**Product:** standard-size analog RC servo

**Who needs it and why**
- Builders of model aircraft, boats, cars and small robots. Their low-priced servos strip their gears, or overheat when worked hard.
- It must replace any standard servo without changes to the model.

**Performance**
- Stall torque 1.05 N m on 6 V; speed 300 degrees/s on 4.8 V.
- Working load 1.7 kg on a 20 mm horn (0.33 N m; rated 0.35), a few seconds at a time with rests between.
- Command pulses of 0.5 to 2.5 ms at 50 Hz give 90 degrees each way. Even with a faulty command, the output may not pass 110 degrees.
- Free play at the output: 1.5 degrees at most.

**Fit**
- Frame opening 41.5 x 21 mm; four 4.5 mm grommet holes on 49 x 10 mm.
- Height from base to shaft end: 47 mm at most.
- Mass without horn: 65 g at most.
- Horn: 25-tooth spline, 5.9 mm across and 3.6 mm long, with an M3 screw.
- Three-core lead with 1.4 mm cores, and a 2.54 mm pitch socket for 0.64 mm square pins. Supply 4.8 to 6 V.

**Environment**
- Engine vibration. Dry use; no sealing rating is asked for.

**Look**
- A gold accent on the case that doesn't rub off.

**Business**
- 50,000 a year.
- Factory cost: 7 euros at most, with lead and plug.

**Our shop**
- We mould plastics and cut small gears.
- Our finest gear hob is module 0.3.
- Assembly is by hand, with small presses and screwdrivers. There is no gluing station.

# The design

## What torque and speed ask of the motor

The cost aim points to a brushed iron-core motor, not a coreless one. A 17 x 18 mm can gives 3.1 mN m/A at 3.4 ohms.

- On 6 V, with 0.1 ohm in the bridge: 6 / 3.5 = 1.7 A, or 5.3 mN m at stall.
- With an assumed train efficiency of 0.72, 1.05 N m needs a ratio of 1.05 / (0.0053 x 0.72) = 275.
- On 4.8 V the motor can't pass 4.8 / 0.0031 = 1,550 rad/s, or 14,800 rpm. The output's 300 degrees/s is 50 rpm, so the ratio must stay under 296.

I take 275.7:1. The motor then turns at 13,800 rpm, which leaves 7 % for friction.

At the working load the bridge drives about a third of the time: 1.7² x 3.4 / 3 = 3.3 W in the winding. That heat has to leave a closed case.

## Fitting the train into a 20 mm case

With 0.5 mm of room all round, the case is 40.5 x 20 mm.

| Choice | Taken | Alternative, and why it loses |
|---|---|---|
| Motor | upright | Lying down saves 1 mm of height (17 against 18) and needs a face gear |
| Stages | four | Three need 6.5:1 each, so 78 teeth on 12. In about 17.7 mm of width that is module 0.22, with 1.8 times the tooth stress of module 0.4 at the output |
| Gear axes | gears 1 and 3 share a pin | All in a row: 37.4 mm of centres plus the end radii is 54.5 mm |
| Middle case | extruded aluminium | Zinc die casting turns 8 g into 20 g, and takes the servo past 65 g |
| Ends of the case | moulded | Aluminium doubles about 9 g of plastic, uses up the mass allowance and needs milling all over |

The motor's face lies 22 mm above the base. The height limit leaves 25 mm above it; train, bearings and spline take 20.3.

The axes stand at x = -9.36 (motor), -10 (outer pin), -1 (centre pin) and 10 mm (output). Motor and outer pin nearly coincide, so a tower on the deck carries that pin above the motor pinion, and wheel 2 is a hat that passes over the tower.

## Teeth, from fast to strong

| Stage | Teeth | Module | Centres, mm |
|---|---|---|---|
| 1 | 12:64 | 0.22 | 8.36 |
| 2 | 12:48 | 0.3 | 9 |
| 3 | 12:48 | 0.3 | 9 |
| 4 | 13:42 | 0.4 | 11 |

Pinions are shifted out by 0.3 module, which keeps 12 teeth from being undercut; wheels are shifted in by as much, so the centres stay standard.

Stage 1 is finer than our hobs. Its wheel is moulded and its pinion is cut from drawn pinion wire.

At stall the last mesh carries 1.05 N m / 8.4 mm = 125 N. Over 3.7 mm of shared face, the wheel's root stress is 125 / (3.7 x 0.4 x 0.37) = 230 MPa. That rules out plastic and suits hard bronze (yield about 400 MPa) on steel.

## The loaded pin and the output bearings

Gear 3 gets 125 N from the output and, with mesh losses, 0.35 N m / 7.2 mm = 49 N from gear 2, both the same way: about 175 N on a 1.99 mm pin. Taken between bush centres, the moment is about 420 N mm, or 540 MPa. The pin is therefore hardened bearing steel.

Two 6 x 10 x 2.5 ball bearings stand 7 mm apart. The lower takes 116 N from the mesh and up to 30 N from a 52 N pull on the horn. Its static rating is about 200 N. Plain bushes would cost less but add play where the horn feels it most.

Each bearing is pressed in by its outer ring on the bench, the upper into the cover and the lower into the gear. No pressing force passes through the balls.

## Stopping before the sensor does

The potentiometer turns 220 degrees. A hardened 1.5 mm pin in the output gear meets two posts in the cover at 100 degrees each way, 10 past the longest command. At stall it takes 1.05 / 0.0064 = 164 N, about 1.5 mm above the wheel: 740 MPa in bending, which calls for a hardened dowel.

## Getting the heat out

The sleeve surrounds about three quarters of the can at a gap of 0.15 mm. Filled with paste of 1 W/m K over some 575 mm², the gap costs 0.26 K/W; air would cost over 9. The gap also leaves the deck to locate the motor alone.

Anodised 6063 gives the gold accent too.

## Pieces, materials and processes

| Piece | Material | Process, and what it asks |
|---|---|---|
| Bottom cover, deck, gear cover | PA6-GF30 | moulded; 0.6 to 1 degree of draft on most walls |
| Sleeve | aluminium 6063-T6 | extruded, sawn, milled; constant section |
| Cable sleeve | TPE | moulded, with a slide for the cable way |
| Wheel 1, coupling | acetal | moulded |
| Wheel 2 | brass | turned, broached, hobbed |
| Wheel 3, pinions 1 to 3 | 42CrMo4 | turned, hobbed; wheel 3 also broached |
| Output gear | phosphor bronze | turned, hobbed, spline broached |
| Motor pinion | brass | pinion wire, reamed |
| Bushes | brass | turned, knurled |
| Centre pin | 100Cr6 | headed, hardened, ground |
| Board | FR4 | etched, reflowed |

Fifty thousand a year pays for the moulds. Each wheel is pressed onto its pinion's own teeth, turned down, so nothing is glued.

Bought: motor, potentiometer, bearings, a needle roller as outer pin, the stop dowel, screws, plug and contacts.

## Board and wires

The board lies under the motor and is soldered to its tags. It times a pulse from the potentiometer, compares it with the command and drives a 4 A bridge, against 1.7 A at stall and about 3 A for a moment in reversing. Three thin wires loop up to the potentiometer, long enough to solder with the board outside.

Without a limit, a long stall puts 1.7² x 3.4 = 9.8 W in the winding, which can burn a hand or start a fire. The board must therefore average the bridge's current with a time constant of 15 s, and block the bridge while the average is above 0.3 A. This limiter isn't in the circuit yet, and must be before release. With it:

- A stall from rest has full torque for 15 x ln(1.7 / 1.4) = 2.9 s. After that the winding gets 9.8 x 0.3 / 1.7 = 1.7 W, which warms the case by about 30 K at an assumed 10 W/m² K.
- The working load averages 1.7 / 3 = 0.57 A, and can be held from rest for 15 x ln(0.57 / 0.27) = 11 s. Loads of 5 s can be repeated without end if the rests last 8 s: the average then peaks at 0.28 A.

The current is to be read on a 20 milliohm shunt, counted in the bridge's 0.1 ohm, so the stall torque stays as worked out. At 0.3 A the shunt gives only 6 mV, so its amplifier may have 0.2 mV of offset at most, which is 0.01 A.

The lead's cores rise in a slack arch. Its soft sleeve has a way 0.2 mm tight, and closing the case squeezes it further.

## Assembly and service

1. Onto the deck go the bush, the potentiometer, and the motor with its pinion. The motor's screws carry a locking patch against vibration.
2. From above: pins, gears 1 and 2, output gear (potentiometer at mid travel), gear 3, gear cover.
3. Turned over: paste, sleeve, wired board, cable sleeve. Trim, then fit the bottom cover.
4. Four 2 x 30 screws clamp the whole stack.

For service, the cover lifts off with the upper bearing, then gear 3, then the output.

## Check against the brief

| Target | Verdict |
|---|---|
| 1.05 N m; 300 degrees/s | not shown: almost no margin, on an assumed efficiency and without the lead's resistance; to be tested, and a stronger motor chosen if it falls short |
| Working load | output teeth met, 230 / 3 = 77 MPa against about 150 in fatigue; other stages to be worked out; heating to be tested. Held without rest, it is too much for the closed case, and the limiter must cut it back after 11 s; repeated loads of 5 s need rests of 8 s |
| No overheating when worked hard | missed until the limiter is in: a long stall puts 9.8 W in the winding, against 1.7 W with it; then to be tested with the horn locked |
| 90 degrees each way; never past 110 | command range to be tested after trimming; stops at 100, met at stall; the rotor's blow at full speed is still to be worked out for pin, posts and teeth |
| Free play 1.5 degrees | teeth alone 0.4; about 1 with pin play, an estimate to be tested |
| Frame opening | case met, 40.5 x 20 mm. The cable sleeve stands out 5.5 mm, so the lead end goes in first, tilted; to be tried |
| Holes, spline, M3, lead, plug, supply | met: 4.5 mm on 49 x 10; 25 teeth, 5.9 x 3.6 mm; M3; 1.4 mm cores; 2.54 mm pitch for 0.64 mm pins; 4.8 V leaves the 3.3 V regulator 1.5 V |
| Height 47 mm | met, 42.3 |
| Mass 65 g | 56 estimated from similar servos, about 62 by adding up the pieces; to be weighed |
| Vibration | to be tested |
| Dry use | met; there are no shaft or case seals |
| Gold accent | met; the colour lies in the anodised layer |
| 7 euros | not costed, which must be done before release; the brushed motor, extruded sleeve, moulded parts and stock pins serve it |

Still open:
- After a long stall or a load held too long, the limiter will let the horn yield until the servo has rested. In an aircraft that weakens a control, so this servo would suit only controls whose load leaves it rests. The buyer has yet to say if that will do.
- There is no clutch. A hard blow on the horn goes straight into the teeth. What they bear must be worked out, and a clutch added if it is too little.
- The tower's post has only 0.5 mm of plastic beside the outer pin, where it makes way for wheel 1. Its stress at stall is to be worked out before release.

design.py (build123d, millimetres) builds the pieces and their assembly, and ends with product, the parts list, where each made piece names the folder of its shop programs. Its other words: bodies: what moves as one, the first standing still; joins: how the copies of a body hold; joints: a tree, each at 0 in the pose drawn; stops: copies that meet at the end of a range; couples: gears, screws, belts and cables; cables: drawn only; order: each copy with the way it comes from, and how far; show: about six seconds of the product at work; yearly: how many are made in a year; spec: the ratings, loads, sizes and flows of such a product; drives: what moves each axis; tools: tool points with their payload. Part 1 of 2:

FILE: design.py
"""Standard-size analog RC servo: aluminium middle case, four spur stages, ball-raced 25-tooth output.

Each piece has its length along X and its axes along Z. Heights that end in _Z count from the base."""

import math
from functools import cache

from build123d import *


# Case
LENGTH, WIDTH, CORNER_R = 40.5, 20, 1
BOTTOM_H, SLEEVE_H, DECK_H, COVER_H = 7, 15.5, 5, 8.8
SLEEVE_Z = BOTTOM_H
DECK_Z = SLEEVE_Z + SLEEVE_H
COVER_Z = DECK_Z + DECK_H
WALL, FLOOR, DRAFT, ROOT_R = 1.3, 1.2, 0.6, 0.4
LEAD_IN, CHAMFER, SMALL_LEAD_IN = 0.3, 0.2, 0.15
SCREW_X, SCREW_Y, SCREW_HEAD_D, SCREW_HEAD_H = 17.75, 7.5, 3.8, 1.2
SCREW_D, SCREW_L, SCREW_PITCH, SCREW_THREAD_L = 2, 30, 0.6, 10
SCREW_TURN = 20
SCREW_HOLE_D, CORE_PIN_TAPER, POST_R = 2.3, 0.05, 2.2
LIP_H, LIP_W, LIP_PLAY, LIP_TAPER = 0.7, 1, 0.1, 8
SPIGOT_D, DECK_SEAT_D, SLEEVE_SEAT_D = 3.3, 3.4, 3.5  # corner spigots that locate the case parts
CORNERS = [(sx * SCREW_X, sy * SCREW_Y) for sx in (1, -1) for sy in (1, -1)]

# Bottom cover
BEVEL, RECESS_D, RECESS_H, RECESS_HORN = 1.2, 4.3, 1.3, 0.85
POST_FOOT = 1.5  # each screw post spreads at 45 degrees into the floor, as the wall behind its head's recess
GATE_MARK_D, GATE_MARK_H, GATE_PIP_D, GATE_PIP_H = 2, 0.3, 1, 0.2
LEDGE_T, LEDGE_L, LEDGE_PITCH = 0.9, 1.7, 2.6  # a pair of ribs under each of the deck's pillars

# Sleeve
REBATE_RIM, REBATE_H, REBATE_R = 0.8, 0.9, 1.7
CRADLE_D, CRADLE_LEAD_IN = 17.3, 0.4  # freer than the deck's lip, which locates the sleeve; heat-sink paste fills the gap to the can
CRADLE_STOCK, CRADLE_WALL, CRADLE_HORN = 0.25, 1.2, 6
CHANNEL_D, CHANNEL_WALL, CHANNEL_MOUTH, PROFILE_R = 2.4, 1.1, 1.6, 0.4

# Gear cover
COVER_L, COVER_W, COVER_TAPER, EDGE_R = LENGTH - 0.1, WIDTH - 0.1, 1, 0.4
COVER_WALL, ROOF = 1.1, 1.1
SLOPE_L, SLOPE_DROP = 8.8, 2.9
TAB_SPAN, TAB_W, TAB_T, TAB_R = 54.5, 18.5, 2.5, 0.8
MOUNT_X, MOUNT_Y, MOUNT_D, MOUNT_SLOT = 49, 10, 4.5, 2.6  # standard servo mount, 49 x 10
EJECTOR_X, EJECTOR_D, MARK_H = 23.3, 4, 0.15
GUSSET_L, GUSSET_H, GUSSET_T = 6, 2, 1
BOSS_FOOT_D, BOSS_D, BOSS_H, BOSS_EDGE_R, SHAFT_HOLE_D = 12.6, 12.4, 2.3, 1.1, 6.4
SPINE_FOOT_W, SPINE_H, SPINE_TAPER = 7.4, 1.2, 3
CORING_L, CORING_W, CORING_R = 2.4, 4.6, 0.6
SCREW_BOSS_R, PILOT_D, PILOT_H, COVER_SPIGOT_H = 2.1, 1.7, 4.8, 1.5
POST_IN_R, POST_T = 5.3, 2.8  # stop posts

# Gear train, 275.7:1: module, pinion teeth and wheel teeth of each stage, from the motor on
STAGES = [(0.22, 12, 64), (0.3, 12, 48), (0.3, 12, 48), (0.4, 13, 42)]
FACES = [1.5, 1.5, 2, 4]
SHIFT, PRESSURE_ANGLE = 0.3, 20  # pinions are shifted out, wheels in
BACKLASH = [0.04, 0.05, 0.05, 0.032]  # of each stage, half off either gear, for centres as moulded; least in the last stage, which the output feels most
CENTRES = [m * (pinion + wheel) / 2 for m, pinion, wheel in STAGES]
RATIOS = [wheel / pinion for _, pinion, wheel in STAGES]
OUTPUT_X = 10
CENTRE_X = OUTPUT_X - CENTRES[3]
OUTER_X = CENTRE_X - CENTRES[2]
MOTOR_X = CENTRE_X - CENTRES[0]
TRAVEL, HORN_R = 100, 20  # to the stops, each way from centre, 10 degrees past the longest command; and the reach of a usual horn

# Pins, bushes and compound gears
PIN_BORE, PIN_D = 2, 1.99  # H7 on f6 in the bushes; at stall gear 3 pushes on the centre pin with 180 N
GEAR_BORE = 2.02  # H7 from a stock reamer, greased: a pinion still runs free once its wheel is pressed on and has narrowed the bore
CENTRE_PIN_L, OUTER_PIN_L, OUTER_SOCKET_H = 13.4, 7.8, 1.8
BUSH_D, BUSH_H, BUSH_PRESS, BUSH_BOSS_D, BUSH_FLOOR = 4, 1.5, 0.04, 6.2, 0.8
KNURL_H = 0.1  # the bush's knurl stands so far over its diameter and bites into the plastic; drawn plain
BUSH_PROUD = 0.1  # the gears run against the brass, clear of the plastic
END_FLOAT, END_PLAY = 0.2, 0.2  # of all the gears on one pin, and of the output
FACE_GAP = 0.3  # left between faces that pass each other, with both at the worst end of their float
GEAR_GAP, EDGE_BREAK = 0.25, 0.1
PINION_L = {1: FACES[0] + FACES[1] + 2 * (END_FLOAT + FACE_GAP), 2: 4.8, 3: 6.4}
STUB_L = {1: FACES[0], 2: 2, 3: FACES[2]}  # the pinion's teeth, turned down, are the spline that carries its wheel
STUB_D = {1: 3.9, 2: 3.9, 3: 5.5}
SOCKET_BORE = {1: 3.4, 2: 3.4, 3: 4.9}
SOCKET_PRESS = {1: 0.08, 2: 0.04, 3: 0.03}  # each wheel is pressed home against its pinion's shoulder
WEB_FROM_R, WEB_TO_R, WEB_SINK = 2.9, 5.9, 0.25  # wheel 1 is sunk on both sides
WEB_GATES, WEB_GATE_R, WEB_GATE_D, WEB_PIP_H = 3, 4.4, 0.7, 0.15  # its gates leave their pips in the web, below the faces
HAT_D, HAT_BORE = 10.4, 8.4
MOTOR_PINION_L, SHAFT_PRESS = 2.2, 0.02
MOTOR_PAD_D, MOTOR_PAD_H = 15.6, 0.5  # under the deck: the motor's seat, and the floor of the centre pin's bush
MOTOR_Z = DECK_Z - MOTOR_PAD_H
DECK_BUSH_Z = MOTOR_Z + BUSH_FLOOR
THRUST_Z = DECK_BUSH_Z + BUSH_H
COVER_BUSH_Z = THRUST_Z + PINION_L[1] + PINION_L[3] + END_FLOAT
OUTER_BUSH_Z = COVER_BUSH_Z + FACE_GAP  # wheel 3's teeth pass under this bush
POST_TOP_Z = OUTER_BUSH_Z - END_FLOAT - PINION_L[2]
GEAR_1_Z, TRAIN_TOP_Z = THRUST_Z + END_FLOAT / 4, COVER_BUSH_Z - END_FLOAT / 4
PINION_2_Z = POST_TOP_Z + END_FLOAT / 2
WHEEL_2_Z = THRUST_Z + FACES[0] + END_FLOAT + FACE_GAP + END_FLOAT / 2
HAT_H = PINION_2_Z + STUB_L[2] - WHEEL_2_Z

# Output
TIP_Z = 42.3
OUTPUT_Z = COVER_BUSH_Z - END_FLOAT - FACES[2] - FACE_GAP - END_PLAY - FACES[3]
SPLINE_TEETH, SPLINE_D, SPLINE_ROOT_D, SPLINE_L, SPLINE_LAND = 25, 5.9, 5.3, 3.6, 0.14  # 25T servo spline
RELIEF_D, RELIEF_W = 5.2, 0.8  # run-out under the spline
HORN_THREAD_D, HORN_THREAD_L, HORN_DRILL_D, HORN_DRILL_L = 3, 5, 2.5, 6.5  # M3 horn screw
BEARING_BORE, BEARING_D, BEARING_W = 6, 10, 2.5  # MR106
GEAR_SEAT_D, COVER_SEAT_D = BEARING_D - 0.005, BEARING_D - 0.04  # each is pressed in by its outer ring, on the bench
JOURNAL_D = BEARING_BORE - 0.01  # the inner rings slip over this journal and the deck's boss
INNER_RING_D, OUTER_RING_BORE, RING_RELIEF_D, RING_RELIEF_H = 7.2, 8.8, 8.8, 0.2
HUB_D, UPPER_BEARING_Z = 6.8, COVER_BUSH_Z + FACE_GAP  # wheel 3 passes under the upper bearing
HUB_TOP_Z = UPPER_BEARING_Z - END_PLAY
STOP_PIN_D, STOP_PIN_L, STOP_PIN_R, STOP_PIN_OUT = 1.5, 6, 6.4, 2.5  # hardened: at stall it takes 165 N
COUPLING_D, COUPLING_H, COUPLING_PRESS, KEY_D, KEY_R = 4.6, 3, 0.08, 1.5, 2  # keyed, and shut in by the deck's boss
SLOT_PLAY, CRUSH_R, CRUSH_X, CRUSH = 0.05, 0.25, 0.8, 0.04  # four ribs take the play out of the feedback
COUPLING_Z = OUTPUT_Z + BEARING_W + RING_RELIEF_H

# Deck
DECK_POST_R, SHOULDER_D, RIB_T, RIB_H, POT_BOSS_H = 2.6, 7.2, 1, 2.5, 5.2
TOWER_FOOT_D, TOWER_TOP_D, TOWER_H, TOWER_POST_D, POCKET_D, POCKET_H = 7.4, 6.4, 5.5, 4.2, 4.2, 4.9
PILOT_PLAY, MOTOR_PILOT_PLAY, SCREW_PLAY, SHAFT_PLAY = 0.05, 0.02, 0.1, 0.3
PILLAR_X, PILLAR_Y, PILLAR_D, PEG_D, PEG_L = 6, 7.25, 2.6, 1.2, 1.3  # two pillars reach down to the board, and their pegs clock it

MOTOR_D, MOTOR_L, MOTOR_BOSS_D, MOTOR_BOSS_H = 17, 18, 5, 0.8
MOTOR_SHAFT_D, MOTOR_SHAFT_L, MOTOR_SCREW_Y, MOTOR_SCREW_D, MOTOR_SCREW_L, MOTOR_THREAD_L = 1.5, 4.2, 5.5, 1.6, 4, 3
MOTOR_PINION_Z = MOTOR_Z + MOTOR_SHAFT_L - MOTOR_PINION_L  # pressed on flush with the shaft's end
ARMATURE_D, ARMATURE_L, AIR_GAP, RUNNING_PLAY = 11, 11, 0.3, 0.05
SMALL_HEAD_D, MOTOR_HEAD_H, POT_HEAD_H = 3.2, 1.3, 1.4
TERMINAL_Y, TERMINAL_W, TERMINAL_T, TERMINAL_L = 6, 1.4, 0.4, 1.7
POT_W, POT_H, POT_EAR_T, POT_COLLAR_D, POT_COLLAR_H = 11.5, 4.5, 1, 5, 3.5
POT_SHAFT_D, POT_FLATS, POT_SHAFT_L, POT_FLAT_L = 3, 1.6, 11.1, 3.2
POT_SCREW_Y, POT_SCREW_D, POT_SCREW_L, POT_BOSS_D, POT_PILOT_D = 6, 1.7, 6, 3.4, 1.4
POT_LEG_X, POT_LEG_PITCH, POT_LEG_L = 4.5, 2.5, 1.5

# Board
BOARD_FROM, BOARD_TO, BOARD_W, BOARD_T, BOARD_GAP = -18.3, 17.4, 16.4, 1, 0.5
BOARD_PLAY = 0.1  # round the motor's rear boss, which centres it, and round the pegs; the tags stand free in their holes until soldered
BOARD_TOP_Z = MOTOR_Z - MOTOR_L  # it lies against the motor's end cap and the pillars, and the bottom cover's ledges hold it there
BOARD_Z = BOARD_TOP_Z - BOARD_T
TERMINAL_HOLE_D, LEAD_HOLE_D, WIRE_HOLE_D, POT_WIRE_D = 1.8, 1, 0.7, 0.8
POT_PADS = [(9.4 + 2 * k, -6.6) for k in range(3)]
LOOP_X, LOOP_Y, LOOP_Z, LOOP_R = 5, -4.6, 13.8, 2.6
LEAD_PADS = [(7.5, 2.2 * k) for k in (-1, 0, 1)]  # ground, supply, signal
ARCH_R = 4.2  # the lead's slack between its sleeve and its holes

# Cable sleeve, lead and plug
CORE_D, LEAD_Z = 1.4, 5.7
NECK_W, NECK_H, NECK_R = 5.6, 2 * (SLEEVE_Z - LEAD_Z), 0.6
NECK_SQUEEZE = 0.3  # closing the case squeezes the neck's walls by a fifth, onto the lead
NECK_L, NOTCH_LEAD_IN = WALL + 0.1, 0.4
LEAD_GRIP = 0.2  # the way is so much tighter than the lead, and grips it over the sleeve's whole length
COLLAR_W, COLLAR_H, COLLAR_T, COLLAR_R = 7.2, 4.4, 1, 1.2
FLANGE_X = -NECK_L - COLLAR_T
BOOT_W, BOOT_H, BOOT_L, BOOT_TAPER = 6.7, 4, 4.5, 4
PLUG_L, PLUG_W, PLUG_T, PLUG_PITCH = 13, 7.8, 2.5, 2.54  # three-way servo socket for 0.64 square pins
PLUG_NOSE, PIN_WAY, CONTACT_W, CONTACT_L, SOCKET_W, SOCKET_L = 1, 0.9, 1.6, 10, 0.7, 6
LATCH_X, WINDOW_L, WINDOW_W, LANCE_L, LANCE_W, LANCE_H = 3, 2.5, 1.2, 2.4, 1, 0.3
PLUG_X, PLUG_Y, PLUG_HEADING = 50.8, 34.4, 96

UP = (Align.CENTER, Align.CENTER, Align.MIN)
DOWN = (Align.CENTER, Align.CENTER, Align.MAX)


def tip_radius(stage, wheel):
    module, pinion_teeth, wheel_teeth = STAGES[stage]
    return module * (wheel_teeth / 2 + 1 - SHIFT if wheel else pinion_teeth / 2 + 1 + SHIFT)


def polar(radius, degrees):
    return radius * math.cos(math.radians(degrees)), radius * math.sin(math.radians(degrees))


@cache
def gear_outline(stage, wheel):
    """Involute teeth of a stage's wheel or pinion, with a tooth on +X."""
    module, teeth, shift = STAGES[stage][0], STAGES[stage][1 + wheel], -SHIFT if wheel else SHIFT
    pressure = math.radians(PRESSURE_ANGLE)
    pitch, tip = module * teeth / 2, tip_radius(stage, wheel)
    base, root = pitch * math.cos(pressure), tip - 2.25 * module
    thickness = module * (math.pi / 2 + 2 * shift * math.tan(pressure)) - BACKLASH[stage] / 2

    def flank(radius):
        roll = math.acos(min(base / radius, 1))
        return polar(radius, math.degrees(thickness / (2 * pitch) + math.tan(pressure) - pressure - math.tan(roll) + roll))

    start = max(base, root - 0.02)
    with BuildSketch() as tooth:
        with BuildLine():
            Polyline((root - module, 0), flank(root - module), flank(start))
            ThreePointArc(flank(start), flank((start + tip) / 2), flank(tip))
            mirror(about=Plane.XZ)
            ThreePointArc(flank(tip), (tip, 0), (flank(tip)[0], -flank(tip)[1]))
        make_face()
    with BuildSketch() as outline:
        Circle(root)
        with PolarLocations(0, teeth):
            add(tooth.sketch)
    return outline.sketch


def socket_outline(gear):
    """The splined hole of a compound gear's wheel."""
    with BuildSketch() as socket:
        add(gear_outline(gear, False))
        Circle((STUB_D[gear] - SOCKET_PRESS[gear]) / 2, mode=Mode.INTERSECT)
        Circle(SOCKET_BORE[gear] / 2)
    return socket.sketch


def spline_outline():
    pitch = 360 / SPLINE_TEETH
    crest, trough = (math.degrees(SPLINE_LAND / d) for d in (SPLINE_D, SPLINE_ROOT_D))
    tooth = [(SPLINE_ROOT_D, trough - pitch / 2), (SPLINE_D, -crest), (SPLINE_D, crest), (SPLINE_ROOT_D, pitch / 2 - trough)]
    with BuildSketch() as spline:
        Polygon(*[polar(d / 2, k * pitch + angle) for k in range(SPLINE_TEETH) for d, angle in tooth], align=None)
    return spline.sketch


def room_outline(length, width, post_r, corner_r=0.5):
    """The inside of a case part, with a screw post filling each corner."""
    with BuildSketch() as room:
        Rectangle(length, width)
        with Locations(*[(x + math.copysign(post_r, x), y + math.copysign(post_r, y)) for x, y in CORNERS]):
            RectangleRounded(4 * post_r, 4 * post_r, post_r, mode=Mode.SUBTRACT)
        fillet([v for v in room.vertices() if abs(v.X) > length / 2 - 0.01 or abs(v.Y) > width / 2 - 0.01], corner_r)
    return room.sketch


def turned(*profile):
    """A round body about Z from the (radius, height) corners of its half section."""
    with BuildPart() as body:
        with BuildSketch(Plane.XZ):
            Polygon(*profile, align=None)
        revolve(axis=Axis.Z)
    return body.part


def drafted(diameter, height, lead_in=0.0):
    """A moulded round that stands on z = 0 and narrows upward, with a chamfer at its top."""
    top = diameter / 2 - height * math.tan(math.radians(DRAFT))
    end = [(top, height - lead_in), (top - lead_in, height)] if lead_in else [(top, height)]
    return turned((0, 0), (diameter / 2, 0), *end, (0, height))


def tapered(outline, start, end, angle=DRAFT):
    """A moulded wall or room: the outline at the height start, narrowing toward the height end."""
    with BuildPart() as body:
        with BuildSketch(Plane.XY.offset(start)):
            add(outline)
        extrude(amount=end - start)
        draft(body.faces().filter_by(Plane.XY, reverse=True), Plane((0, 0, start), z_dir=(0, 0, end - start)), angle)
    return body.part


def plan(length, width, corner_r):
    with BuildSketch() as outline:
        RectangleRounded(length, width, corner_r)
    return outline.sketch


def seat(diameter, depth, lead_in=LEAD_IN):
    """A round seat that runs up from z = 0, with a chamfer at its mouth."""
    return turned((0, 0), (diameter / 2 + lead_in, 0), (diameter / 2, lead_in), (diameter / 2, depth), (0, depth))


# Case


@cache
def bottom_cover_skin():
    """The outside of the bottom cover, as the mould's cavity forms it."""
    with BuildPart() as skin:
        Box(LENGTH, WIDTH, BOTTOM_H, align=UP)
        chamfer(skin.faces().sort_by(Axis.Z)[0].edges(), BEVEL)
        add(tapered(plan(LENGTH, WIDTH, CORNER_R), BOTTOM_H, 0), mode=Mode.INTERSECT)
        # recesses for the screw heads, open to the corners
        with BuildSketch():
            with Locations(*CORNERS):
                Circle(RECESS_D / 2)
            with Locations(*[(x + math.copysign(RECESS_D / 2 - RECESS_HORN, x), y + math.copysign(RECESS_D / 2 - RECESS_HORN, y)) for x, y in CORNERS]):
                Rectangle(RECESS_D, RECESS_D)
        extrude(amount=RECESS_H, mode=Mode.SUBTRACT)
        # the gate leaves its pip in a dimple
        Cylinder(GATE_MARK_D / 2, GATE_MARK_H, align=UP, mode=Mode.SUBTRACT)
        with Locations((0, 0, GATE_MARK_H)):
            Cylinder(GATE_PIP_D / 2, GATE_PIP_H, align=DOWN)
    return skin.part


def make_bottom_cover():
    inside = LENGTH - 2 * WALL, WIDTH - 2 * WALL
    ledge = tapered(plan(LEDGE_T, LEDGE_L + ROOT_R, CHAMFER), WALL, BOARD_Z)
    with BuildPart() as room:
        add(tapered(room_outline(*inside, POST_R), BOTTOM_H, WALL))
        fillet(room.faces().sort_by(Axis.Z)[0].edges(), ROOT_R)
        with Locations(*[(x, y, WALL) for x, y in CORNERS]):
            Cone(RECESS_D / 2 + POST_FOOT, RECESS_D / 2, POST_FOOT, align=UP, mode=Mode.SUBTRACT)
    with BuildPart() as cover:
        add(bottom_cover_skin())
        add(room.part, mode=Mode.SUBTRACT)
        chamfer(cover.faces().sort_by(Axis.Z)[-1].inner_wires()[0].edges(), LEAD_IN)
        # ledges that hold the board against the deck's pillars
        with Locations((PILLAR_X, 0)), GridLocations(LEDGE_PITCH, inside[1] - LEDGE_L + ROOT_R, 2, 2):
            add(ledge)
        with Locations(*[(x, y, BOTTOM_H) for x, y in CORNERS]):
            add(drafted(SPIGOT_D, LIP_H, CHAMFER))
        with Locations(*[(x, y, RECESS_H) for x, y in CORNERS]):
            Cone(SCREW_HOLE_D / 2 - CORE_PIN_TAPER, SCREW_HOLE_D / 2, BOTTOM_H + LIP_H - RECESS_H, align=UP, mode=Mode.SUBTRACT)
        # notch for the cable sleeve, flared at its mouth
        with BuildSketch(Plane.YZ.offset(LENGTH / 2)):
            with Locations((0, LEAD_Z + NECK_H / 2)):
                RectangleRounded(NECK_W, 2 * NECK_H, NECK_R)
            with Locations((0, BOTTOM_H)):
                Trapezoid(NECK_W + 2 * NOTCH_LEAD_IN, NOTCH_LEAD_IN, 45, rotation=180, align=(Align.CENTER, Align.MIN))
        extrude(amount=-2 * WALL, mode=Mode.SUBTRACT)
    return cover.part


def sleeve_section():
    """The extruded section: a tube with a motor cradle and corner channels for the screws."""
    with BuildSketch() as cradle:
        with Locations((MOTOR_X, 0)):
            Circle(CRADLE_D / 2 + CRADLE_WALL)
            Circle(CRADLE_D / 2 - CRADLE_STOCK, mode=Mode.SUBTRACT)
        split(bisect_by=Plane.YZ.offset(MOTOR_X - CRADLE_HORN))
    with BuildSketch() as port:
        Circle(CHANNEL_D / 2 + CHANNEL_WALL)
        Circle(CHANNEL_D / 2, mode=Mode.SUBTRACT)
        Rectangle(CHANNEL_D + CHANNEL_WALL, CHANNEL_MOUTH, align=(Align.MIN, Align.CENTER), mode=Mode.SUBTRACT)
    with BuildSketch() as voids:
        RectangleRounded(LENGTH - 2 * WALL, WIDTH - 2 * WALL, CHANNEL_D / 2)
        add(cradle.sketch, mode=Mode.SUBTRACT)
        with Locations(*[Location((SCREW_X, side * SCREW_Y), -side * 135) for side in (1, -1)]):
            add(port.sketch, mode=Mode.SUBTRACT)
        fillet([v for face in voids.faces() for v in sharp_corners(face)], PROFILE_R)
    with BuildSketch() as section:
        RectangleRounded(LENGTH, WIDTH, CORNER_R)
        add(voids.sketch, mode=Mode.SUBTRACT)
    return section.sketch


def sharp_corners(face):
    edges = face.outer_wire().order_edges()
    points = [b @ 0 for a, b in zip(edges, edges[1:] + edges[:1]) if (a % 1).get_angle(b % 0) > 10]
    return [v for v in face.vertices() if any((Vector(v) - p).length < 1e-3 for p in points)]


def rebate_outline(play=0.0):
    return plan(LENGTH - 2 * (REBATE_RIM + play), WIDTH - 2 * (REBATE_RIM + play), REBATE_R - play)


def make_sleeve():
    with BuildPart() as sleeve:
        extrude(sleeve_section(), SLEEVE_H, dir=(0, 0, 1))
        with BuildSketch(Plane.XY.offset(SLEEVE_H)):
            add(rebate_outline())
        extrude(amount=-REBATE_H, mode=Mode.SUBTRACT)
        chamfer(sleeve.faces().sort_by(Axis.Z)[-1].inner_wires()[0].edges(), LEAD_IN)
        with Locations((MOTOR_X, 0, SLEEVE_H - REBATE_H)):
            add(seat(CRADLE_D, SLEEVE_H, CRADLE_LEAD_IN), rotation=(180, 0, 0), mode=Mode.SUBTRACT)
        with Locations(*CORNERS):
            add(seat(SLEEVE_SEAT_D, REBATE_H), mode=Mode.SUBTRACT)
    return sleeve.part


@cache
def deck_skin():
    """The deck's top side, before the holes that are cored from below."""
    post_h = POST_TOP_Z - DECK_Z
    with BuildPart() as tower:  # carries the outer pin above the motor pinion
        with Locations((MOTOR_X, 0, 0)):
            Cone(TOWER_FOOT_D / 2, TOWER_TOP_D / 2, TOWER_H, align=UP)
        with Locations((OUTER_X, 0, 0)):
            add(drafted(TOWER_POST_D, post_h))
        with Locations((CENTRE_X, 0, FLOOR)):
            clear = tip_radius(0, True) + GEAR_GAP
            Cone(clear, clear + CORE_PIN_TAPER, post_h - FLOOR, align=UP, mode=Mode.SUBTRACT)
    with BuildPart() as tray:
        add(tapered(room_outline(COVER_L - 2 * COVER_WALL, COVER_W - 2 * COVER_WALL, DECK_POST_R), DECK_H, FLOOR))
        fillet(tray.faces().sort_by(Axis.Z)[0].edges(), ROOT_R)
    with BuildPart() as skin:
        add(tapered(plan(LENGTH, WIDTH, CORNER_R), 0, DECK_H))
        add(tray.part, mode=Mode.SUBTRACT)
        add(tower.part)
        with Locations((OUTER_X, 0, post_h)):
            add(seat(PIN_D, OUTER_SOCKET_H, SMALL_LEAD_IN), rotation=(180, 0, 0), mode=Mode.SUBTRACT)
        # seat for the centre pin's bush
        bush_boss_h = THRUST_Z - BUSH_PROUD - DECK_Z
        with Locations((CENTRE_X, 0, 0)):
            add(drafted(BUSH_BOSS_D, bush_boss_h))
        with Locations((CENTRE_X, 0, bush_boss_h)):
            add(seat(BUSH_D - BUSH_PRESS, BUSH_H - BUSH_PROUD, SMALL_LEAD_IN), rotation=(180, 0, 0), mode=Mode.SUBTRACT)
        # boss for the lower bearing, tied by a rib to the potentiometer's screw bosses
        with Locations((OUTPUT_X, 0, 0)):
            add(drafted(SHOULDER_D, OUTPUT_Z - DECK_Z))
        with Locations((OUTPUT_X, 0, OUTPUT_Z - DECK_Z)):
            Cylinder(BEARING_BORE / 2, BEARING_W - END_PLAY, align=UP)
        chamfer(skin.faces().sort_by(Axis.Z)[-1].edges(), LEAD_IN)
        with Locations(*[(OUTPUT_X, side * POT_SCREW_Y, 0) for side in (1, -1)]):
            add(drafted(POT_BOSS_D, POT_BOSS_H))
        with Locations((OUTPUT_X, 0, FLOOR)):
            Box(RIB_T, 2 * POT_SCREW_Y, RIB_H, align=UP)
        with Locations(*[(x, y, DECK_H) for x, y in CORNERS]):
            add(seat(DECK_SEAT_D, COVER_SPIGOT_H + END_PLAY, SMALL_LEAD_IN), rotation=(180, 0, 0), mode=Mode.SUBTRACT)
    return skin.part


def motor_pocket():
    """The motor's pilot, and above it the tapered room for its pinion."""
    pilot = MOTOR_BOSS_D / 2 + MOTOR_PILOT_PLAY
    with BuildPart() as pocket:
        with Locations((MOTOR_X, 0, -MOTOR_PAD_H)):
            add(turned((0, 0), (pilot + CHAMFER, 0), (pilot, CHAMFER), (pilot, MOTOR_BOSS_H + 0.5), (POCKET_D / 2, POCKET_H), (0, POCKET_H)))
    return pocket.part


def make_deck():
    with BuildPart() as deck:
        add(deck_skin())
        # lip that plugs into the sleeve, left out beside the motor
        add(tapered(rebate_outline(LIP_PLAY), 0, -LIP_H, LIP_TAPER))
        with BuildSketch(Plane.XY.offset(-LIP_H)):
            add(room_outline(LENGTH - 2 * (REBATE_RIM + LIP_W), WIDTH - 2 * (REBATE_RIM + LIP_W), SPIGOT_D / 2 + CHAMFER))
            with Locations((MOTOR_X, 0)):
                Rectangle(2 * CRADLE_HORN, WIDTH)
                Circle(MOTOR_D / 2 + END_PLAY)
        extrude(amount=LIP_H, mode=Mode.SUBTRACT)
        # pad over the motor and under the centre pin's bush
        with BuildSketch():
            with Locations((MOTOR_X, 0)):
                Circle(MOTOR_PAD_D / 2)
            with Locations((CENTRE_X, 0)):
                Circle(BUSH_BOSS_D / 2)
        extrude(amount=-MOTOR_PAD_H)
        # pillars down to the board, each with a peg
        with Locations(*[(PILLAR_X, side * PILLAR_Y, 0) for side in (1, -1)]):
            add(drafted(PILLAR_D, DECK_Z - BOARD_TOP_Z), rotation=(180, 0, 0))
            with Locations((0, 0, BOARD_TOP_Z - DECK_Z)):
                add(drafted(PEG_D, PEG_L, LEAD_IN), rotation=(180, 0, 0))
        with Locations(*[(x, y, -LIP_H) for x, y in CORNERS]):
            Cone(SCREW_HOLE_D / 2, SCREW_HOLE_D / 2 - CORE_PIN_TAPER, DECK_H, align=UP, mode=Mode.SUBTRACT)
        # the motor's pilot and the pocket for its pinion, which opens toward gear 1
        add(motor_pocket(), mode=Mode.SUBTRACT)
        with Locations(*[(MOTOR_X, side * MOTOR_SCREW_Y, -MOTOR_PAD_H) for side in (1, -1)]):
            Cylinder(MOTOR_SCREW_D / 2 + SCREW_PLAY, MOTOR_PAD_H + FLOOR, align=UP, mode=Mode.SUBTRACT)
        # the potentiometer's collar, shaft and screws
        with Locations((OUTPUT_X, 0, 0)):
            collar, shaft, top = POT_COLLAR_D / 2 + PILOT_PLAY, POT_SHAFT_D / 2 + SHAFT_PLAY, OUTPUT_Z - DECK_Z + BEARING_W
            add(turned((0, 0), (collar + LEAD_IN, 0), (collar + CORE_PIN_TAPER, LEAD_IN), (collar, POT_COLLAR_H + LEAD_IN),
                       (shaft + CORE_PIN_TAPER, POT_COLLAR_H + 1), (shaft, top), (0, top)), mode=Mode.SUBTRACT)
        with Locations(*[(OUTPUT_X, side * POT_SCREW_Y, 0) for side in (1, -1)]):
            Cone((POT_PILOT_D + CORE_PIN_TAPER) / 2, (POT_PILOT_D - CORE_PIN_TAPER) / 2, POT_BOSS_H, align=UP, mode=Mode.SUBTRACT)
            Cone(POT_SCREW_D / 2 + SCREW_PLAY, POT_PILOT_D / 2, LEAD_IN, align=UP, mode=Mode.SUBTRACT)
    return deck.part


def roof_slope(below=0.0):
    """The plane of the roof where it falls toward the motor end."""
    return Plane((SLOPE_L - COVER_L / 2, 0, COVER_H), z_dir=(-SLOPE_DROP, 0, SLOPE_L)).offset(-below)


@cache
def gear_cover_skin():
    """The outside of the gear cover, as the mould's cavity forms it."""
    with BuildPart() as plateau:  # bearing boss, and a spine over the pins' bushes
        with BuildSketch(Plane.XY.offset(COVER_H - SLOPE_DROP)):
            SlotCenterPoint(((OUTER_X + OUTPUT_X) / 2, 0), (OUTPUT_X, 0), SPINE_FOOT_W)
        extrude(amount=SLOPE_DROP + SPINE_H, taper=SPINE_TAPER)
        fillet(plateau.faces().sort_by(Axis.Z)[-1].edges(), EDGE_R)
        with Locations((OUTPUT_X, 0, COVER_H)):
            Cone(BOSS_FOOT_D / 2, BOSS_D / 2, BOSS_H, align=UP)
        fillet(plateau.faces().sort_by(Axis.Z)[-1].edges(), BOSS_EDGE_R)
    with BuildPart() as tabs:
        add(tapered(plan(TAB_SPAN, TAB_W, TAB_R), 0, TAB_T, COVER_TAPER))
        with GridLocations(MOUNT_X, MOUNT_Y, 2, 2):
            Cone(MOUNT_D / 2, MOUNT_D / 2 + CORE_PIN_TAPER, TAB_T, align=UP, mode=Mode.SUBTRACT)
        with GridLocations(TAB_SPAN, MOUNT_Y, 2, 2):
            Box(TAB_SPAN - MOUNT_X, MOUNT_SLOT, TAB_T, align=UP, mode=Mode.SUBTRACT)
        # a gusset on each tab
        with BuildSketch(Plane.XZ):
            foot, top = COVER_L / 2 + GUSSET_L, COVER_L / 2 - EDGE_R
            Polygon((-foot, TAB_T), (foot, TAB_T), (top, TAB_T + GUSSET_H), (-top, TAB_T + GUSSET_H), align=None)
        extrude(amount=GUSSET_T / 2, both=True)
    with BuildPart() as skin:
        add(tapered(plan(COVER_L, COVER_W, CORNER_R), 0, COVER_H, COVER_TAPER))
        split(bisect_by=roof_slope(), keep=Keep.BOTTOM)
        fillet([e for e in skin.edges() if e.bounding_box().min.Z > COVER_H / 2], EDGE_R)
        add([plateau.part, tabs.part])
    return skin.part


def make_gear_cover():
    ceiling = COVER_H - ROOF
    centre_seat, outer_seat = (CENTRE_X, 0, COVER_BUSH_Z + BUSH_PROUD - COVER_Z), (OUTER_X, 0, OUTER_BUSH_Z + BUSH_PROUD - COVER_Z)
    post_z, sweep = OUTPUT_Z + FACES[3] + END_PLAY + FACE_GAP - COVER_Z, tip_radius(3, True) + GEAR_GAP
    with BuildPart() as room:
        add(tapered(room_outline(COVER_L - 2 * COVER_WALL, COVER_W - 2 * COVER_WALL, SCREW_BOSS_R), 0, ceiling))
        split(bisect_by=roof_slope(COVER_WALL), keep=Keep.BOTTOM)
        fillet([e for e in room.edges() if e.bounding_box().min.Z > COVER_H / 3], ROOT_R)
        # the centre pin's bush stands on a boss, the outer pin's in a recess
        with Locations(centre_seat):
            Cylinder(BUSH_BOSS_D / 2, ROOF, align=UP, mode=Mode.SUBTRACT)
        with Locations(outer_seat):
            Cylinder(tip_radius(2, False) + GEAR_GAP, ROOF, align=DOWN)
        # walls and screw bosses are hollowed where the output wheel passes
        with Locations((OUTPUT_X, 0, 0)):
            Cone(sweep + CORE_PIN_TAPER, sweep, post_z, align=UP)
        # the spine is cored out between the bushes
        with BuildSketch(Plane.XY.offset(ceiling)):
            with Locations(((CENTRE_X + OUTER_X) / 2, 0)):
                RectangleRounded(CORING_L, CORING_W, CORING_R)
        extrude(amount=SPINE_H, taper=SPINE_TAPER)
        # two posts stop the pin of the output gear
        for side in (1, -1):
            with Locations(Location((OUTPUT_X, 0, post_z), side * TRAVEL)):
                with Locations((POST_IN_R, side * (STOP_PIN_D + POST_T) / 2, 0)):
                    Box(WIDTH / 2, POST_T, COVER_H, align=(Align.MIN, Align.CENTER, Align.MIN), mode=Mode.SUBTRACT)
    with BuildPart() as cover:
        add(gear_cover_skin())
        add(room.part, mode=Mode.SUBTRACT)
        with Locations(centre_seat, outer_seat):
            add(seat(BUSH_D - BUSH_PRESS, BUSH_H - BUSH_PROUD, SMALL_LEAD_IN), mode=Mode.SUBTRACT)
        # upper bearing: its shoulder touches the outer ring only
        shoulder = UPPER_BEARING_Z + BEARING_W - COVER_Z
        with Locations((OUTPUT_X, 0, ceiling)):
            add(seat(COVER_SEAT_D, shoulder - ceiling), mode=Mode.SUBTRACT)
            Cylinder(RING_RELIEF_D / 2, shoulder - ceiling + RING_RELIEF_H / 2, align=UP, mode=Mode.SUBTRACT)
            Cylinder(SHAFT_HOLE_D / 2, ROOF + BOSS_H, align=UP, mode=Mode.SUBTRACT)
        with Locations(*CORNERS):
            add(drafted(SPIGOT_D, COVER_SPIGOT_H, CHAMFER), rotation=(180, 0, 0))
        with Locations(*[(x, y, -COVER_SPIGOT_H) for x, y in CORNERS]):
            Cone((PILOT_D + CORE_PIN_TAPER) / 2, (PILOT_D - CORE_PIN_TAPER) / 2, COVER_SPIGOT_H + PILOT_H, align=UP, mode=Mode.SUBTRACT)
            Cone(SCREW_D / 2 + SCREW_PLAY, PILOT_D / 2, LEAD_IN, align=UP, mode=Mode.SUBTRACT)
        with Locations((EJECTOR_X, 0, 0), (-EJECTOR_X, 0, 0)):
            Cylinder(EJECTOR_D / 2, MARK_H, align=UP, mode=Mode.SUBTRACT)
    return cover.part


def cable_way(beyond=0.0):
    """The opening for the three cores, side by side, along X, with a lead-in at the inner flange."""
    width, height = 3 * CORE_D - LEAD_GRIP, CORE_D - LEAD_GRIP
    with BuildPart() as way:
        with BuildSketch(Plane.YZ.offset(FLANGE_X)):
            SlotOverall(width, height)
        extrude(amount=COLLAR_T + BOOT_L - FLANGE_X)
        with BuildSketch(Plane.YZ.offset(FLANGE_X)) as mouth:
            SlotOverall(width + 2 * LEAD_IN, height + 2 * LEAD_IN)
        extrude(amount=LEAD_IN, taper=45)
        if beyond:
            extrude(mouth.sketch, -beyond)
    return way.part


def make_cable_sleeve():
    with BuildPart() as boot:
        with BuildSketch(Plane.YZ.offset(FLANGE_X)):
            RectangleRounded(COLLAR_W, COLLAR_H, COLLAR_R)
        extrude(amount=COLLAR_T)
        chamfer(boot.faces().sort_by(Axis.X)[-1].edges(), LEAD_IN)
        with BuildSketch(Plane.YZ):
            RectangleRounded(NECK_W, NECK_H + NECK_SQUEEZE, NECK_R)
        extrude(amount=-NECK_L)
        with BuildSketch(Plane.YZ):
            RectangleRounded(COLLAR_W, COLLAR_H, COLLAR_R)
        extrude(amount=COLLAR_T)
        with BuildSketch(Plane.YZ.offset(COLLAR_T)):
            RectangleRounded(BOOT_W, BOOT_H, COLLAR_R)
        extrude(amount=BOOT_L, taper=BOOT_TAPER)
        fillet(boot.faces().sort_by(Axis.X)[-1].edges(), EDGE_R)
        add(cable_way(), mode=Mode.SUBTRACT)
    return boot.part


# Gears


def make_motor_pinion():
    with BuildPart() as pinion:
        extrude(gear_outline(0, False), MOTOR_PINION_L, dir=(0, 0, 1))
        add(seat(MOTOR_SHAFT_D - SHAFT_PRESS, MOTOR_PINION_L, EDGE_BREAK), mode=Mode.SUBTRACT)
    return pinion.part


def pinion_profile(gear):
    """Half section of a pinion's blank, from its stub (z = 0) to its working end."""
    stub, tip, length = STUB_D[gear] / 2, tip_radius(gear, False), PINION_L[gear]
    return [(stub - 2 * EDGE_BREAK, 0), (stub, 2 * EDGE_BREAK), (stub, STUB_L[gear]), (tip, STUB_L[gear]), (tip, length - EDGE_BREAK), (tip - EDGE_BREAK, length)]


def pinion(gear):
    with BuildPart() as part:
        add(turned((0, 0), *pinion_profile(gear), (0, PINION_L[gear])))
        extrude(gear_outline(gear, False), PINION_L[gear], dir=(0, 0, 1), mode=Mode.INTERSECT)
        add(seat(GEAR_BORE, PINION_L[gear], EDGE_BREAK), mode=Mode.SUBTRACT)
    return part.part


def make_pinion_1():
    return pinion(1)


def make_pinion_2():
    return pinion(2)


def make_pinion_3():
    return pinion(3)


def make_wheel_1():
    with BuildPart() as wheel:
        extrude(gear_outline(0, True), FACES[0], dir=(0, 0, 1))
        extrude(socket_outline(1), FACES[0], dir=(0, 0, 1), mode=Mode.SUBTRACT)
        for face, web in ((0, WEB_SINK), (FACES[0], FACES[0] - WEB_SINK)):
            add(turned((WEB_FROM_R, face), (WEB_TO_R, face), (WEB_TO_R - WEB_SINK, web), (WEB_FROM_R + WEB_SINK, web)), mode=Mode.SUBTRACT)
        with Locations((0, 0, FACES[0] - WEB_SINK)), PolarLocations(WEB_GATE_R, WEB_GATES):
            Cylinder(WEB_GATE_D / 2, WEB_PIP_H, align=UP)
    return wheel.part


def make_wheel_2():
    """Shaped like a hat, to pass over the deck's tower."""
    with BuildPart() as wheel:
        extrude(gear_outline(1, True), FACES[1], dir=(0, 0, 1))
        Cylinder(HAT_D / 2, HAT_H, align=UP)
        chamfer(wheel.faces().sort_by(Axis.Z)[-1].edges(), LEAD_IN)
        Cylinder(HAT_BORE / 2, HAT_H - STUB_L[2], align=UP, mode=Mode.SUBTRACT)
        extrude(socket_outline(2), HAT_H, dir=(0, 0, 1), mode=Mode.SUBTRACT)
    return wheel.part


def make_wheel_3():
    with BuildPart() as wheel:
        extrude(gear_outline(2, True), FACES[2], dir=(0, 0, 1))
        extrude(socket_outline(3), FACES[2], dir=(0, 0, 1), mode=Mode.SUBTRACT)
    return wheel.part


def output_profile():
    """Half section of the output shaft, from the top of its wheel to the spline's tip."""
    shoulder, tip = HUB_TOP_Z - OUTPUT_Z, TIP_Z - OUTPUT_Z
    spline = tip - SPLINE_L
    return [(HUB_D / 2, FACES[3]), (HUB_D / 2, shoulder), (JOURNAL_D / 2, shoulder), (JOURNAL_D / 2, spline - RELIEF_W - CHAMFER), (SPLINE_D / 2, spline - RELIEF_W),
            (RELIEF_D / 2, spline - RELIEF_W), (RELIEF_D / 2, spline), (SPLINE_D / 2, spline), (SPLINE_D / 2, tip - CHAMFER), (SPLINE_D / 2 - CHAMFER, tip)]


def make_output_gear():
    tip, pocket = TIP_Z - OUTPUT_Z, COUPLING_Z - OUTPUT_Z
    with BuildPart() as gear:
        add(turned((0, FACES[3]), *output_profile(), (0, tip)))
        with BuildSketch(Plane.XY.offset(tip)):
            Circle(HUB_D / 2)
            add(spline_outline(), mode=Mode.SUBTRACT)
        extrude(amount=-SPLINE_L, mode=Mode.SUBTRACT)
        extrude(gear_outline(3, True), FACES[3], dir=(0, 0, 1))
        # lower bearing, and the keyed pocket for the coupling above it
        add(seat(GEAR_SEAT_D, BEARING_W, CHAMFER), mode=Mode.SUBTRACT)
        Cylinder(RING_RELIEF_D / 2, pocket, align=UP, mode=Mode.SUBTRACT)
        Cylinder(COUPLING_D / 2, pocket + COUPLING_H, align=UP, mode=Mode.SUBTRACT)
        with Locations((0, KEY_R, 0)):
            Cylinder(KEY_D / 2, pocket + COUPLING_H, align=UP, mode=Mode.SUBTRACT)
        with Locations((STOP_PIN_R, 0, 0)):
            Cylinder((STOP_PIN_D - SHAFT_PRESS) / 2, FACES[3], align=UP, mode=Mode.SUBTRACT)
        # M3 for the horn screw
        point = HORN_DRILL_D / 2 * math.tan(math.radians(31))
        add(turned((0, tip), (HORN_THREAD_D / 2 + CHAMFER, tip), (HORN_THREAD_D / 2, tip - CHAMFER), (HORN_THREAD_D / 2, tip - HORN_THREAD_L), (HORN_DRILL_D / 2, tip - HORN_THREAD_L),
                   (HORN_DRILL_D / 2, tip - HORN_DRILL_L), (0, tip - HORN_DRILL_L - point)), mode=Mode.SUBTRACT)
    return gear.part


def shaft_slot():
    with BuildSketch() as slot:
        Circle(POT_SHAFT_D / 2 + SLOT_PLAY)
        Rectangle(COUPLING_D, POT_FLATS + 2 * SLOT_PLAY, mode=Mode.INTERSECT)
        with GridLocations(2 * CRUSH_X, POT_FLATS + 2 * (CRUSH_R - CRUSH), 2, 2):
            Circle(CRUSH_R, mode=Mode.SUBTRACT)
    return slot.sketch


def make_coupling():
    """Passes the output's angle to the flats of the potentiometer's shaft."""
    with BuildPart() as coupling:
        Cylinder((COUPLING_D + COUPLING_PRESS) / 2, COUPLING_H, align=UP)
        chamfer(coupling.faces().sort_by(Axis.Z)[-1].edges(), CHAMFER)
        with Locations((0, KEY_R, 0)):
            Cylinder(KEY_D / 2, COUPLING_H - CHAMFER, align=UP)
        extrude(shaft_slot(), COUPLING_H, dir=(0, 0, 1), mode=Mode.SUBTRACT)
    return coupling.part


def make_bush():
    with BuildPart() as bush:
        Cylinder(BUSH_D / 2, BUSH_H, align=UP)
        chamfer(bush.faces().sort_by(Axis.Z)[-1].edges(), CHAMFER)
        add(seat(PIN_BORE, BUSH_H, SMALL_LEAD_IN), mode=Mode.SUBTRACT)
    return bush.part


def make_centre_pin():
    with BuildPart() as pin:
        Cylinder(PIN_D / 2, CENTRE_PIN_L, align=UP)
        chamfer(pin.edges().filter_by(GeomType.CIRCLE), SMALL_LEAD_IN)
    return pin.part


# Board


def board_outline():
    with BuildSketch() as outline:
        add(room_outline(-2 * BOARD_FROM, BOARD_W, POST_R + BOARD_GAP))
        with Locations((BOARD_TO, 0)):
            Rectangle(LENGTH, WIDTH, align=(Align.MIN, Align.CENTER), mode=Mode.SUBTRACT)
        with Locations((MOTOR_X, 0)):
            Circle(MOTOR_BOSS_D / 2 + BOARD_PLAY, mode=Mode.SUBTRACT)
        # notches for the pegs
        with Locations((PILLAR_X, 0)), GridLocations(0, 2 * PILLAR_Y + PILLAR_D, 1, 2):
            SlotCenterToCenter(PILLAR_D, PEG_D + 2 * BOARD_PLAY, rotation=90, mode=Mode.SUBTRACT)
    return outline.sketch


def make_board():
    with BuildPart() as board:
        extrude(board_outline(), BOARD_T, dir=(0, 0, 1))
        with Locations((MOTOR_X, TERMINAL_Y), (MOTOR_X, -TERMINAL_Y)):
            Hole(TERMINAL_HOLE_D / 2)
        with Locations(*LEAD_PADS):
            Hole(LEAD_HOLE_D / 2)
        with Locations(*POT_PADS):
            Hole(WIRE_HOLE_D / 2)
    return board.part


# Bought parts


def make_motor_can():
    """The front face lies on z = 0."""
    with BuildPart() as can:
        Cylinder(MOTOR_D / 2, MOTOR_L, align=DOWN)
        fillet(can.faces().sort_by(Axis.Z)[-1].edges(), 0.6)
        chamfer(can.faces().sort_by(Axis.Z)[0].edges(), LEAD_IN)
        with Locations((0, 0, MOTOR_BOSS_H)):
            Cylinder(MOTOR_BOSS_D / 2, MOTOR_L + 2 * MOTOR_BOSS_H, align=DOWN)
            Cylinder((MOTOR_SHAFT_D + RUNNING_PLAY) / 2, MOTOR_L + 1, align=DOWN, mode=Mode.SUBTRACT)
        with Locations((0, 0, -MOTOR_THREAD_L - 0.5)):
            Cylinder(ARMATURE_D / 2 + AIR_GAP, ARMATURE_L + 2, align=DOWN, mode=Mode.SUBTRACT)
        with Locations((0, TERMINAL_Y, -MOTOR_L), (0, -TERMINAL_Y, -MOTOR_L)):
            Box(TERMINAL_W, TERMINAL_T, TERMINAL_L, align=DOWN)
        with Locations((0, MOTOR_SCREW_Y), (0, -MOTOR_SCREW_Y)):
            Cylinder(MOTOR_SCREW_D / 2, MOTOR_THREAD_L, align=DOWN, mode=Mode.SUBTRACT)
    return can.part


def make_motor_rotor():
    with BuildPart() as rotor:
        with Locations((0, 0, MOTOR_SHAFT_L)):
            Cylinder(MOTOR_SHAFT_D / 2, MOTOR_L + MOTOR_SHAFT_L + 0.15, align=DOWN)
        with Locations((0, 0, -MOTOR_THREAD_L - 1)):
            Cylinder(ARMATURE_D / 2, ARMATURE_L, align=DOWN)  # armature
    return rotor.part


def make_pot_body():
    """The mounting face lies on z = 0."""
    with BuildPart() as pot:
        with BuildSketch():
            RectangleRounded(POT_W, POT_W, 1.5)
            with GridLocations(0, 2 * POT_SCREW_Y, 1, 2):
                Circle(POT_BOSS_D / 2 + END_PLAY, mode=Mode.SUBTRACT)
        extrude(amount=-POT_H)
        with BuildSketch():
            SlotCenterToCenter(2 * POT_SCREW_Y, POT_BOSS_D + 0.6, rotation=90)
            with GridLocations(0, 2 * POT_SCREW_Y, 1, 2):
                Circle(POT_SCREW_D / 2 + SCREW_PLAY, mode=Mode.SUBTRACT)
        extrude(amount=-POT_EAR_T)
        Cylinder(POT_COLLAR_D / 2, POT_COLLAR_H, align=UP)
        with Locations((0, 0, POT_COLLAR_H)):
            Cylinder((POT_SHAFT_D + RUNNING_PLAY) / 2, POT_COLLAR_H + POT_H / 2, align=DOWN, mode=Mode.SUBTRACT)
        with Locations(*[(POT_LEG_X, k * POT_LEG_PITCH, -POT_H) for k in (-1, 0, 1)]):
            Box(TERMINAL_T, 1, POT_LEG_L, align=DOWN)
    return pot.part


def make_pot_shaft():
    with BuildPart() as shaft:
        with Locations((0, 0, POT_SHAFT_L)):
            Cylinder(POT_SHAFT_D / 2, POT_SHAFT_L + POT_H / 2 - RUNNING_PLAY, align=DOWN)
            with GridLocations(0, POT_FLATS + POT_SHAFT_D, 1, 2):
                Box(POT_SHAFT_D, POT_SHAFT_D, POT_FLAT_L, align=DOWN, mode=Mode.SUBTRACT)
        chamfer(shaft.faces().sort_by(Axis.Z)[-1].edges(), LEAD_IN)
    return shaft.part


def ring(bore, outside):
    with BuildPart() as race:
        Cylinder(outside / 2, BEARING_W, align=UP)
        Hole(bore / 2)
        chamfer(race.edges().filter_by(GeomType.CIRCLE), SMALL_LEAD_IN)
    return race.part


def make_inner_ring():
    return ring(BEARING_BORE, INNER_RING_D)


def make_outer_ring():
    return ring(OUTER_RING_BORE, BEARING_D)


def make_outer_pin():
    with BuildPart() as pin:
        Cylinder(PIN_D / 2, OUTER_PIN_L, align=UP)
        fillet(pin.edges().filter_by(GeomType.CIRCLE), CHAMFER)
    return pin.part


def make_stop_pin():
    with BuildPart() as pin:
        Cylinder(STOP_PIN_D / 2, STOP_PIN_L, align=UP)
        chamfer(pin.edges().filter_by(GeomType.CIRCLE), SMALL_LEAD_IN)
    return pin.part


def pan_screw(d, length, head_d, head_h, point):
    """A pan head with a cross recess on z = 0, and its shank toward -z."""
    with BuildPart() as screw:
        Cylinder(head_d / 2, head_h, align=UP)
        fillet(screw.faces().sort_by(Axis.Z)[-1].edges(), head_h / 2)
        add(turned((0, 0), (d / 2, 0), (d / 2, point - length), (max(d / 2 - point / 2, 0.15), -length), (0, -length)))
        with BuildSketch(Plane.XZ, Plane.YZ):
            Polygon((-0.55 * d, head_h), (-0.15 * d, 0.3 * head_h), (0.15 * d, 0.3 * head_h), (0.55 * d, head_h), align=None)
        extrude(amount=0.12 * d, both=True, mode=Mode.SUBTRACT)
    return screw.part


def make_case_screw():
    return pan_screw(SCREW_D, SCREW_L, SCREW_HEAD_D, SCREW_HEAD_H, SCREW_PITCH)

def make_pot_screw():
    return pan_screw(POT_SCREW_D, POT_SCREW_L, SMALL_HEAD_D, POT_HEAD_H, 0.8 * POT_SCREW_D)


def make_motor_screw():
    return pan_screw(MOTOR_SCREW_D, MOTOR_SCREW_L, SMALL_HEAD_D, MOTOR_HEAD_H, CHAMFER)


def make_plug():
    """The wires enter at x = 0; the three ways stand above one another."""
    with BuildPart() as plug:
        Box(PLUG_L, PLUG_T, PLUG_W, align=(Align.MIN, Align.CENTER, Align.CENTER))
        fillet(plug.edges().filter_by(Axis.X), LEAD_IN)
        with Locations(*[(0, 0, k * PLUG_PITCH) for k in (-1, 0, 1)]):
            Box(PLUG_L - PLUG_NOSE, CONTACT_W, CONTACT_W, align=(Align.MIN, Align.CENTER, Align.CENTER), mode=Mode.SUBTRACT)
            Box(2 * PLUG_L, PIN_WAY, PIN_WAY, mode=Mode.SUBTRACT)
            with Locations((PLUG_L - PLUG_NOSE - LATCH_X, -PLUG_T / 2, 0)):
                Box(WINDOW_L, PLUG_T, WINDOW_W, mode=Mode.SUBTRACT)  # latch windows
    return plug.part


def make_contact():
    with BuildPart() as contact:
        Box(CONTACT_L, CONTACT_W, CONTACT_W, align=(Align.MIN, Align.CENTER, Align.CENTER))
        with Locations((CONTACT_L, 0, 0)):
            Box(2 * SOCKET_L, SOCKET_W, SOCKET_W, mode=Mode.SUBTRACT)
            with Locations((-LATCH_X, -(CONTACT_W + LANCE_H) / 2, 0)):
                Box(LANCE_L, LANCE_H, LANCE_W)  # lance that latches in the window
    return contact.part


# Places

LYING = Location((0, 0, WIDTH / 2), (-90, 0, 0))
PLUG_PLACE = Location((PLUG_X, PLUG_Y, PLUG_W / 2), PLUG_HEADING)


def at(x, y, z, turn=0.0, flip=False):
    return LYING * Location((x, y, z), turn) * Rot(180 * flip, 0, 0)


def point(x, y, z):
    return [round(v, 3) for v in at(x, y, z).position]


def way(x, y, z):
    return [x, z, -y]


def meshing(stage, wheel_turn, toward_pinion):
    """The angle at which a stage's pinion has a gap for its wheel's tooth."""
    _, pinion_teeth, wheel_teeth = STAGES[stage]
    return toward_pinion + 180 + (180 - (wheel_turn - toward_pinion) * wheel_teeth) % 360 / pinion_teeth


GEAR_3_TURN = meshing(3, 0, 180)
GEAR_2_TURN = meshing(2, GEAR_3_TURN, 180)
GEAR_1_TURN = meshing(1, GEAR_2_TURN, 0)
MOTOR_TURN = meshing(0, GEAR_1_TURN, 180)

# The lead lies in a loose loop, on edge: x, y, z, heading, and how far it has rolled over
LEAD_PATH = [(33, 7.9, 10, 15, -35), (50, 11.8, 8.5, 12, -40), (62, 13, 7.6, 2, -40), (78, 17, 7, 40, 20), (86, 34, 7, 95, 110), (78, 51, 9, 140, 190),
             (65.5, 61, 12, 145, 220), (58, 65, 13.5, 160, 215), (53.8, 69.5, 10.5, 90, 180), (58, 73.5, 4, 0, 180), (72, 67, 2.5, -30, 180), (90, 48, 2.5, -70, 180),
             (82, 23, 3.5, -145, 195), (63, 17.9, 4.8, -178, 215), (56, 18.6, 4.7, -200, 210), (51.4, 24.5, 4.2, -260, 185)]


def lead_core(k, finish):
    """Core k of the lead (-1 ground, 0 supply, 1 signal), from its hole in the board over a slack arch to its sleeve, and on to its contact in the plug."""
    pad_x, pad_y = LEAD_PADS[k + 1]
    through = [["case", point(pad_x, pad_y, BOARD_TOP_Z), way(0, 0, 1)],
               ["case", point(pad_x + ARCH_R, (pad_y + k * CORE_D) / 2, BOARD_TOP_Z + ARCH_R), way(1, 0, 0)],
               ["case", point(LENGTH / 2 + FLANGE_X, k * CORE_D, LEAD_Z), way(1, 0, 0)],
               ["case", point(LENGTH / 2 + COLLAR_T + BOOT_L, k * CORE_D, LEAD_Z), [*polar(1, LEAD_PATH[0][3]), 0]]]
    for x, y, z, heading, roll in LEAD_PATH:
        place = Location((x, y, z), heading) * Rot(roll, 0, 0) * Pos(0, 0, -k * CORE_D)
        through.append(["case", list(place.position), [*polar(1, heading), 0]])
    for x in (0, PLUG_L - PLUG_NOSE - CONTACT_L):
        through.append(["case", list((PLUG_PLACE * Pos(x, 0, k * PLUG_PITCH)).position), [*polar(1, PLUG_HEADING), 0]])
    return {"d": CORE_D, "finish": finish, "through": through}


def pot_wire(k, finish):
    """Wire k of the potentiometer (-1 low end, 0 wiper, 1 high end), long enough to be soldered with the board outside the sleeve."""
    y, (pad_x, pad_y) = -k * POT_LEG_PITCH, POT_PADS[k + 1]
    leg_x, back_z = OUTPUT_X + POT_LEG_X, LOOP_Z - 2 * LOOP_R + k
    through = [["case", point(leg_x, y, DECK_Z - POT_H - POT_LEG_L), way(0, 0, -1)],
               ["case", point(leg_x - LOOP_R, y, LOOP_Z), way(-1, 0, 0)],
               ["case", point(LOOP_X, y, LOOP_Z), way(-1, 0, 0)],
               ["case", point(LOOP_X - LOOP_R, (y + LOOP_Y) / 2, (LOOP_Z + back_z) / 2), way(0, LOOP_Y - y, back_z - LOOP_Z)],
               ["case", point(LOOP_X, LOOP_Y, back_z), way(1, 0, 0)],
               ["case", point(pad_x, pad_y, BOARD_TOP_Z), way(0, 0, -1)]]
    return {"d": POT_WIRE_D, "finish": finish, "through": through}
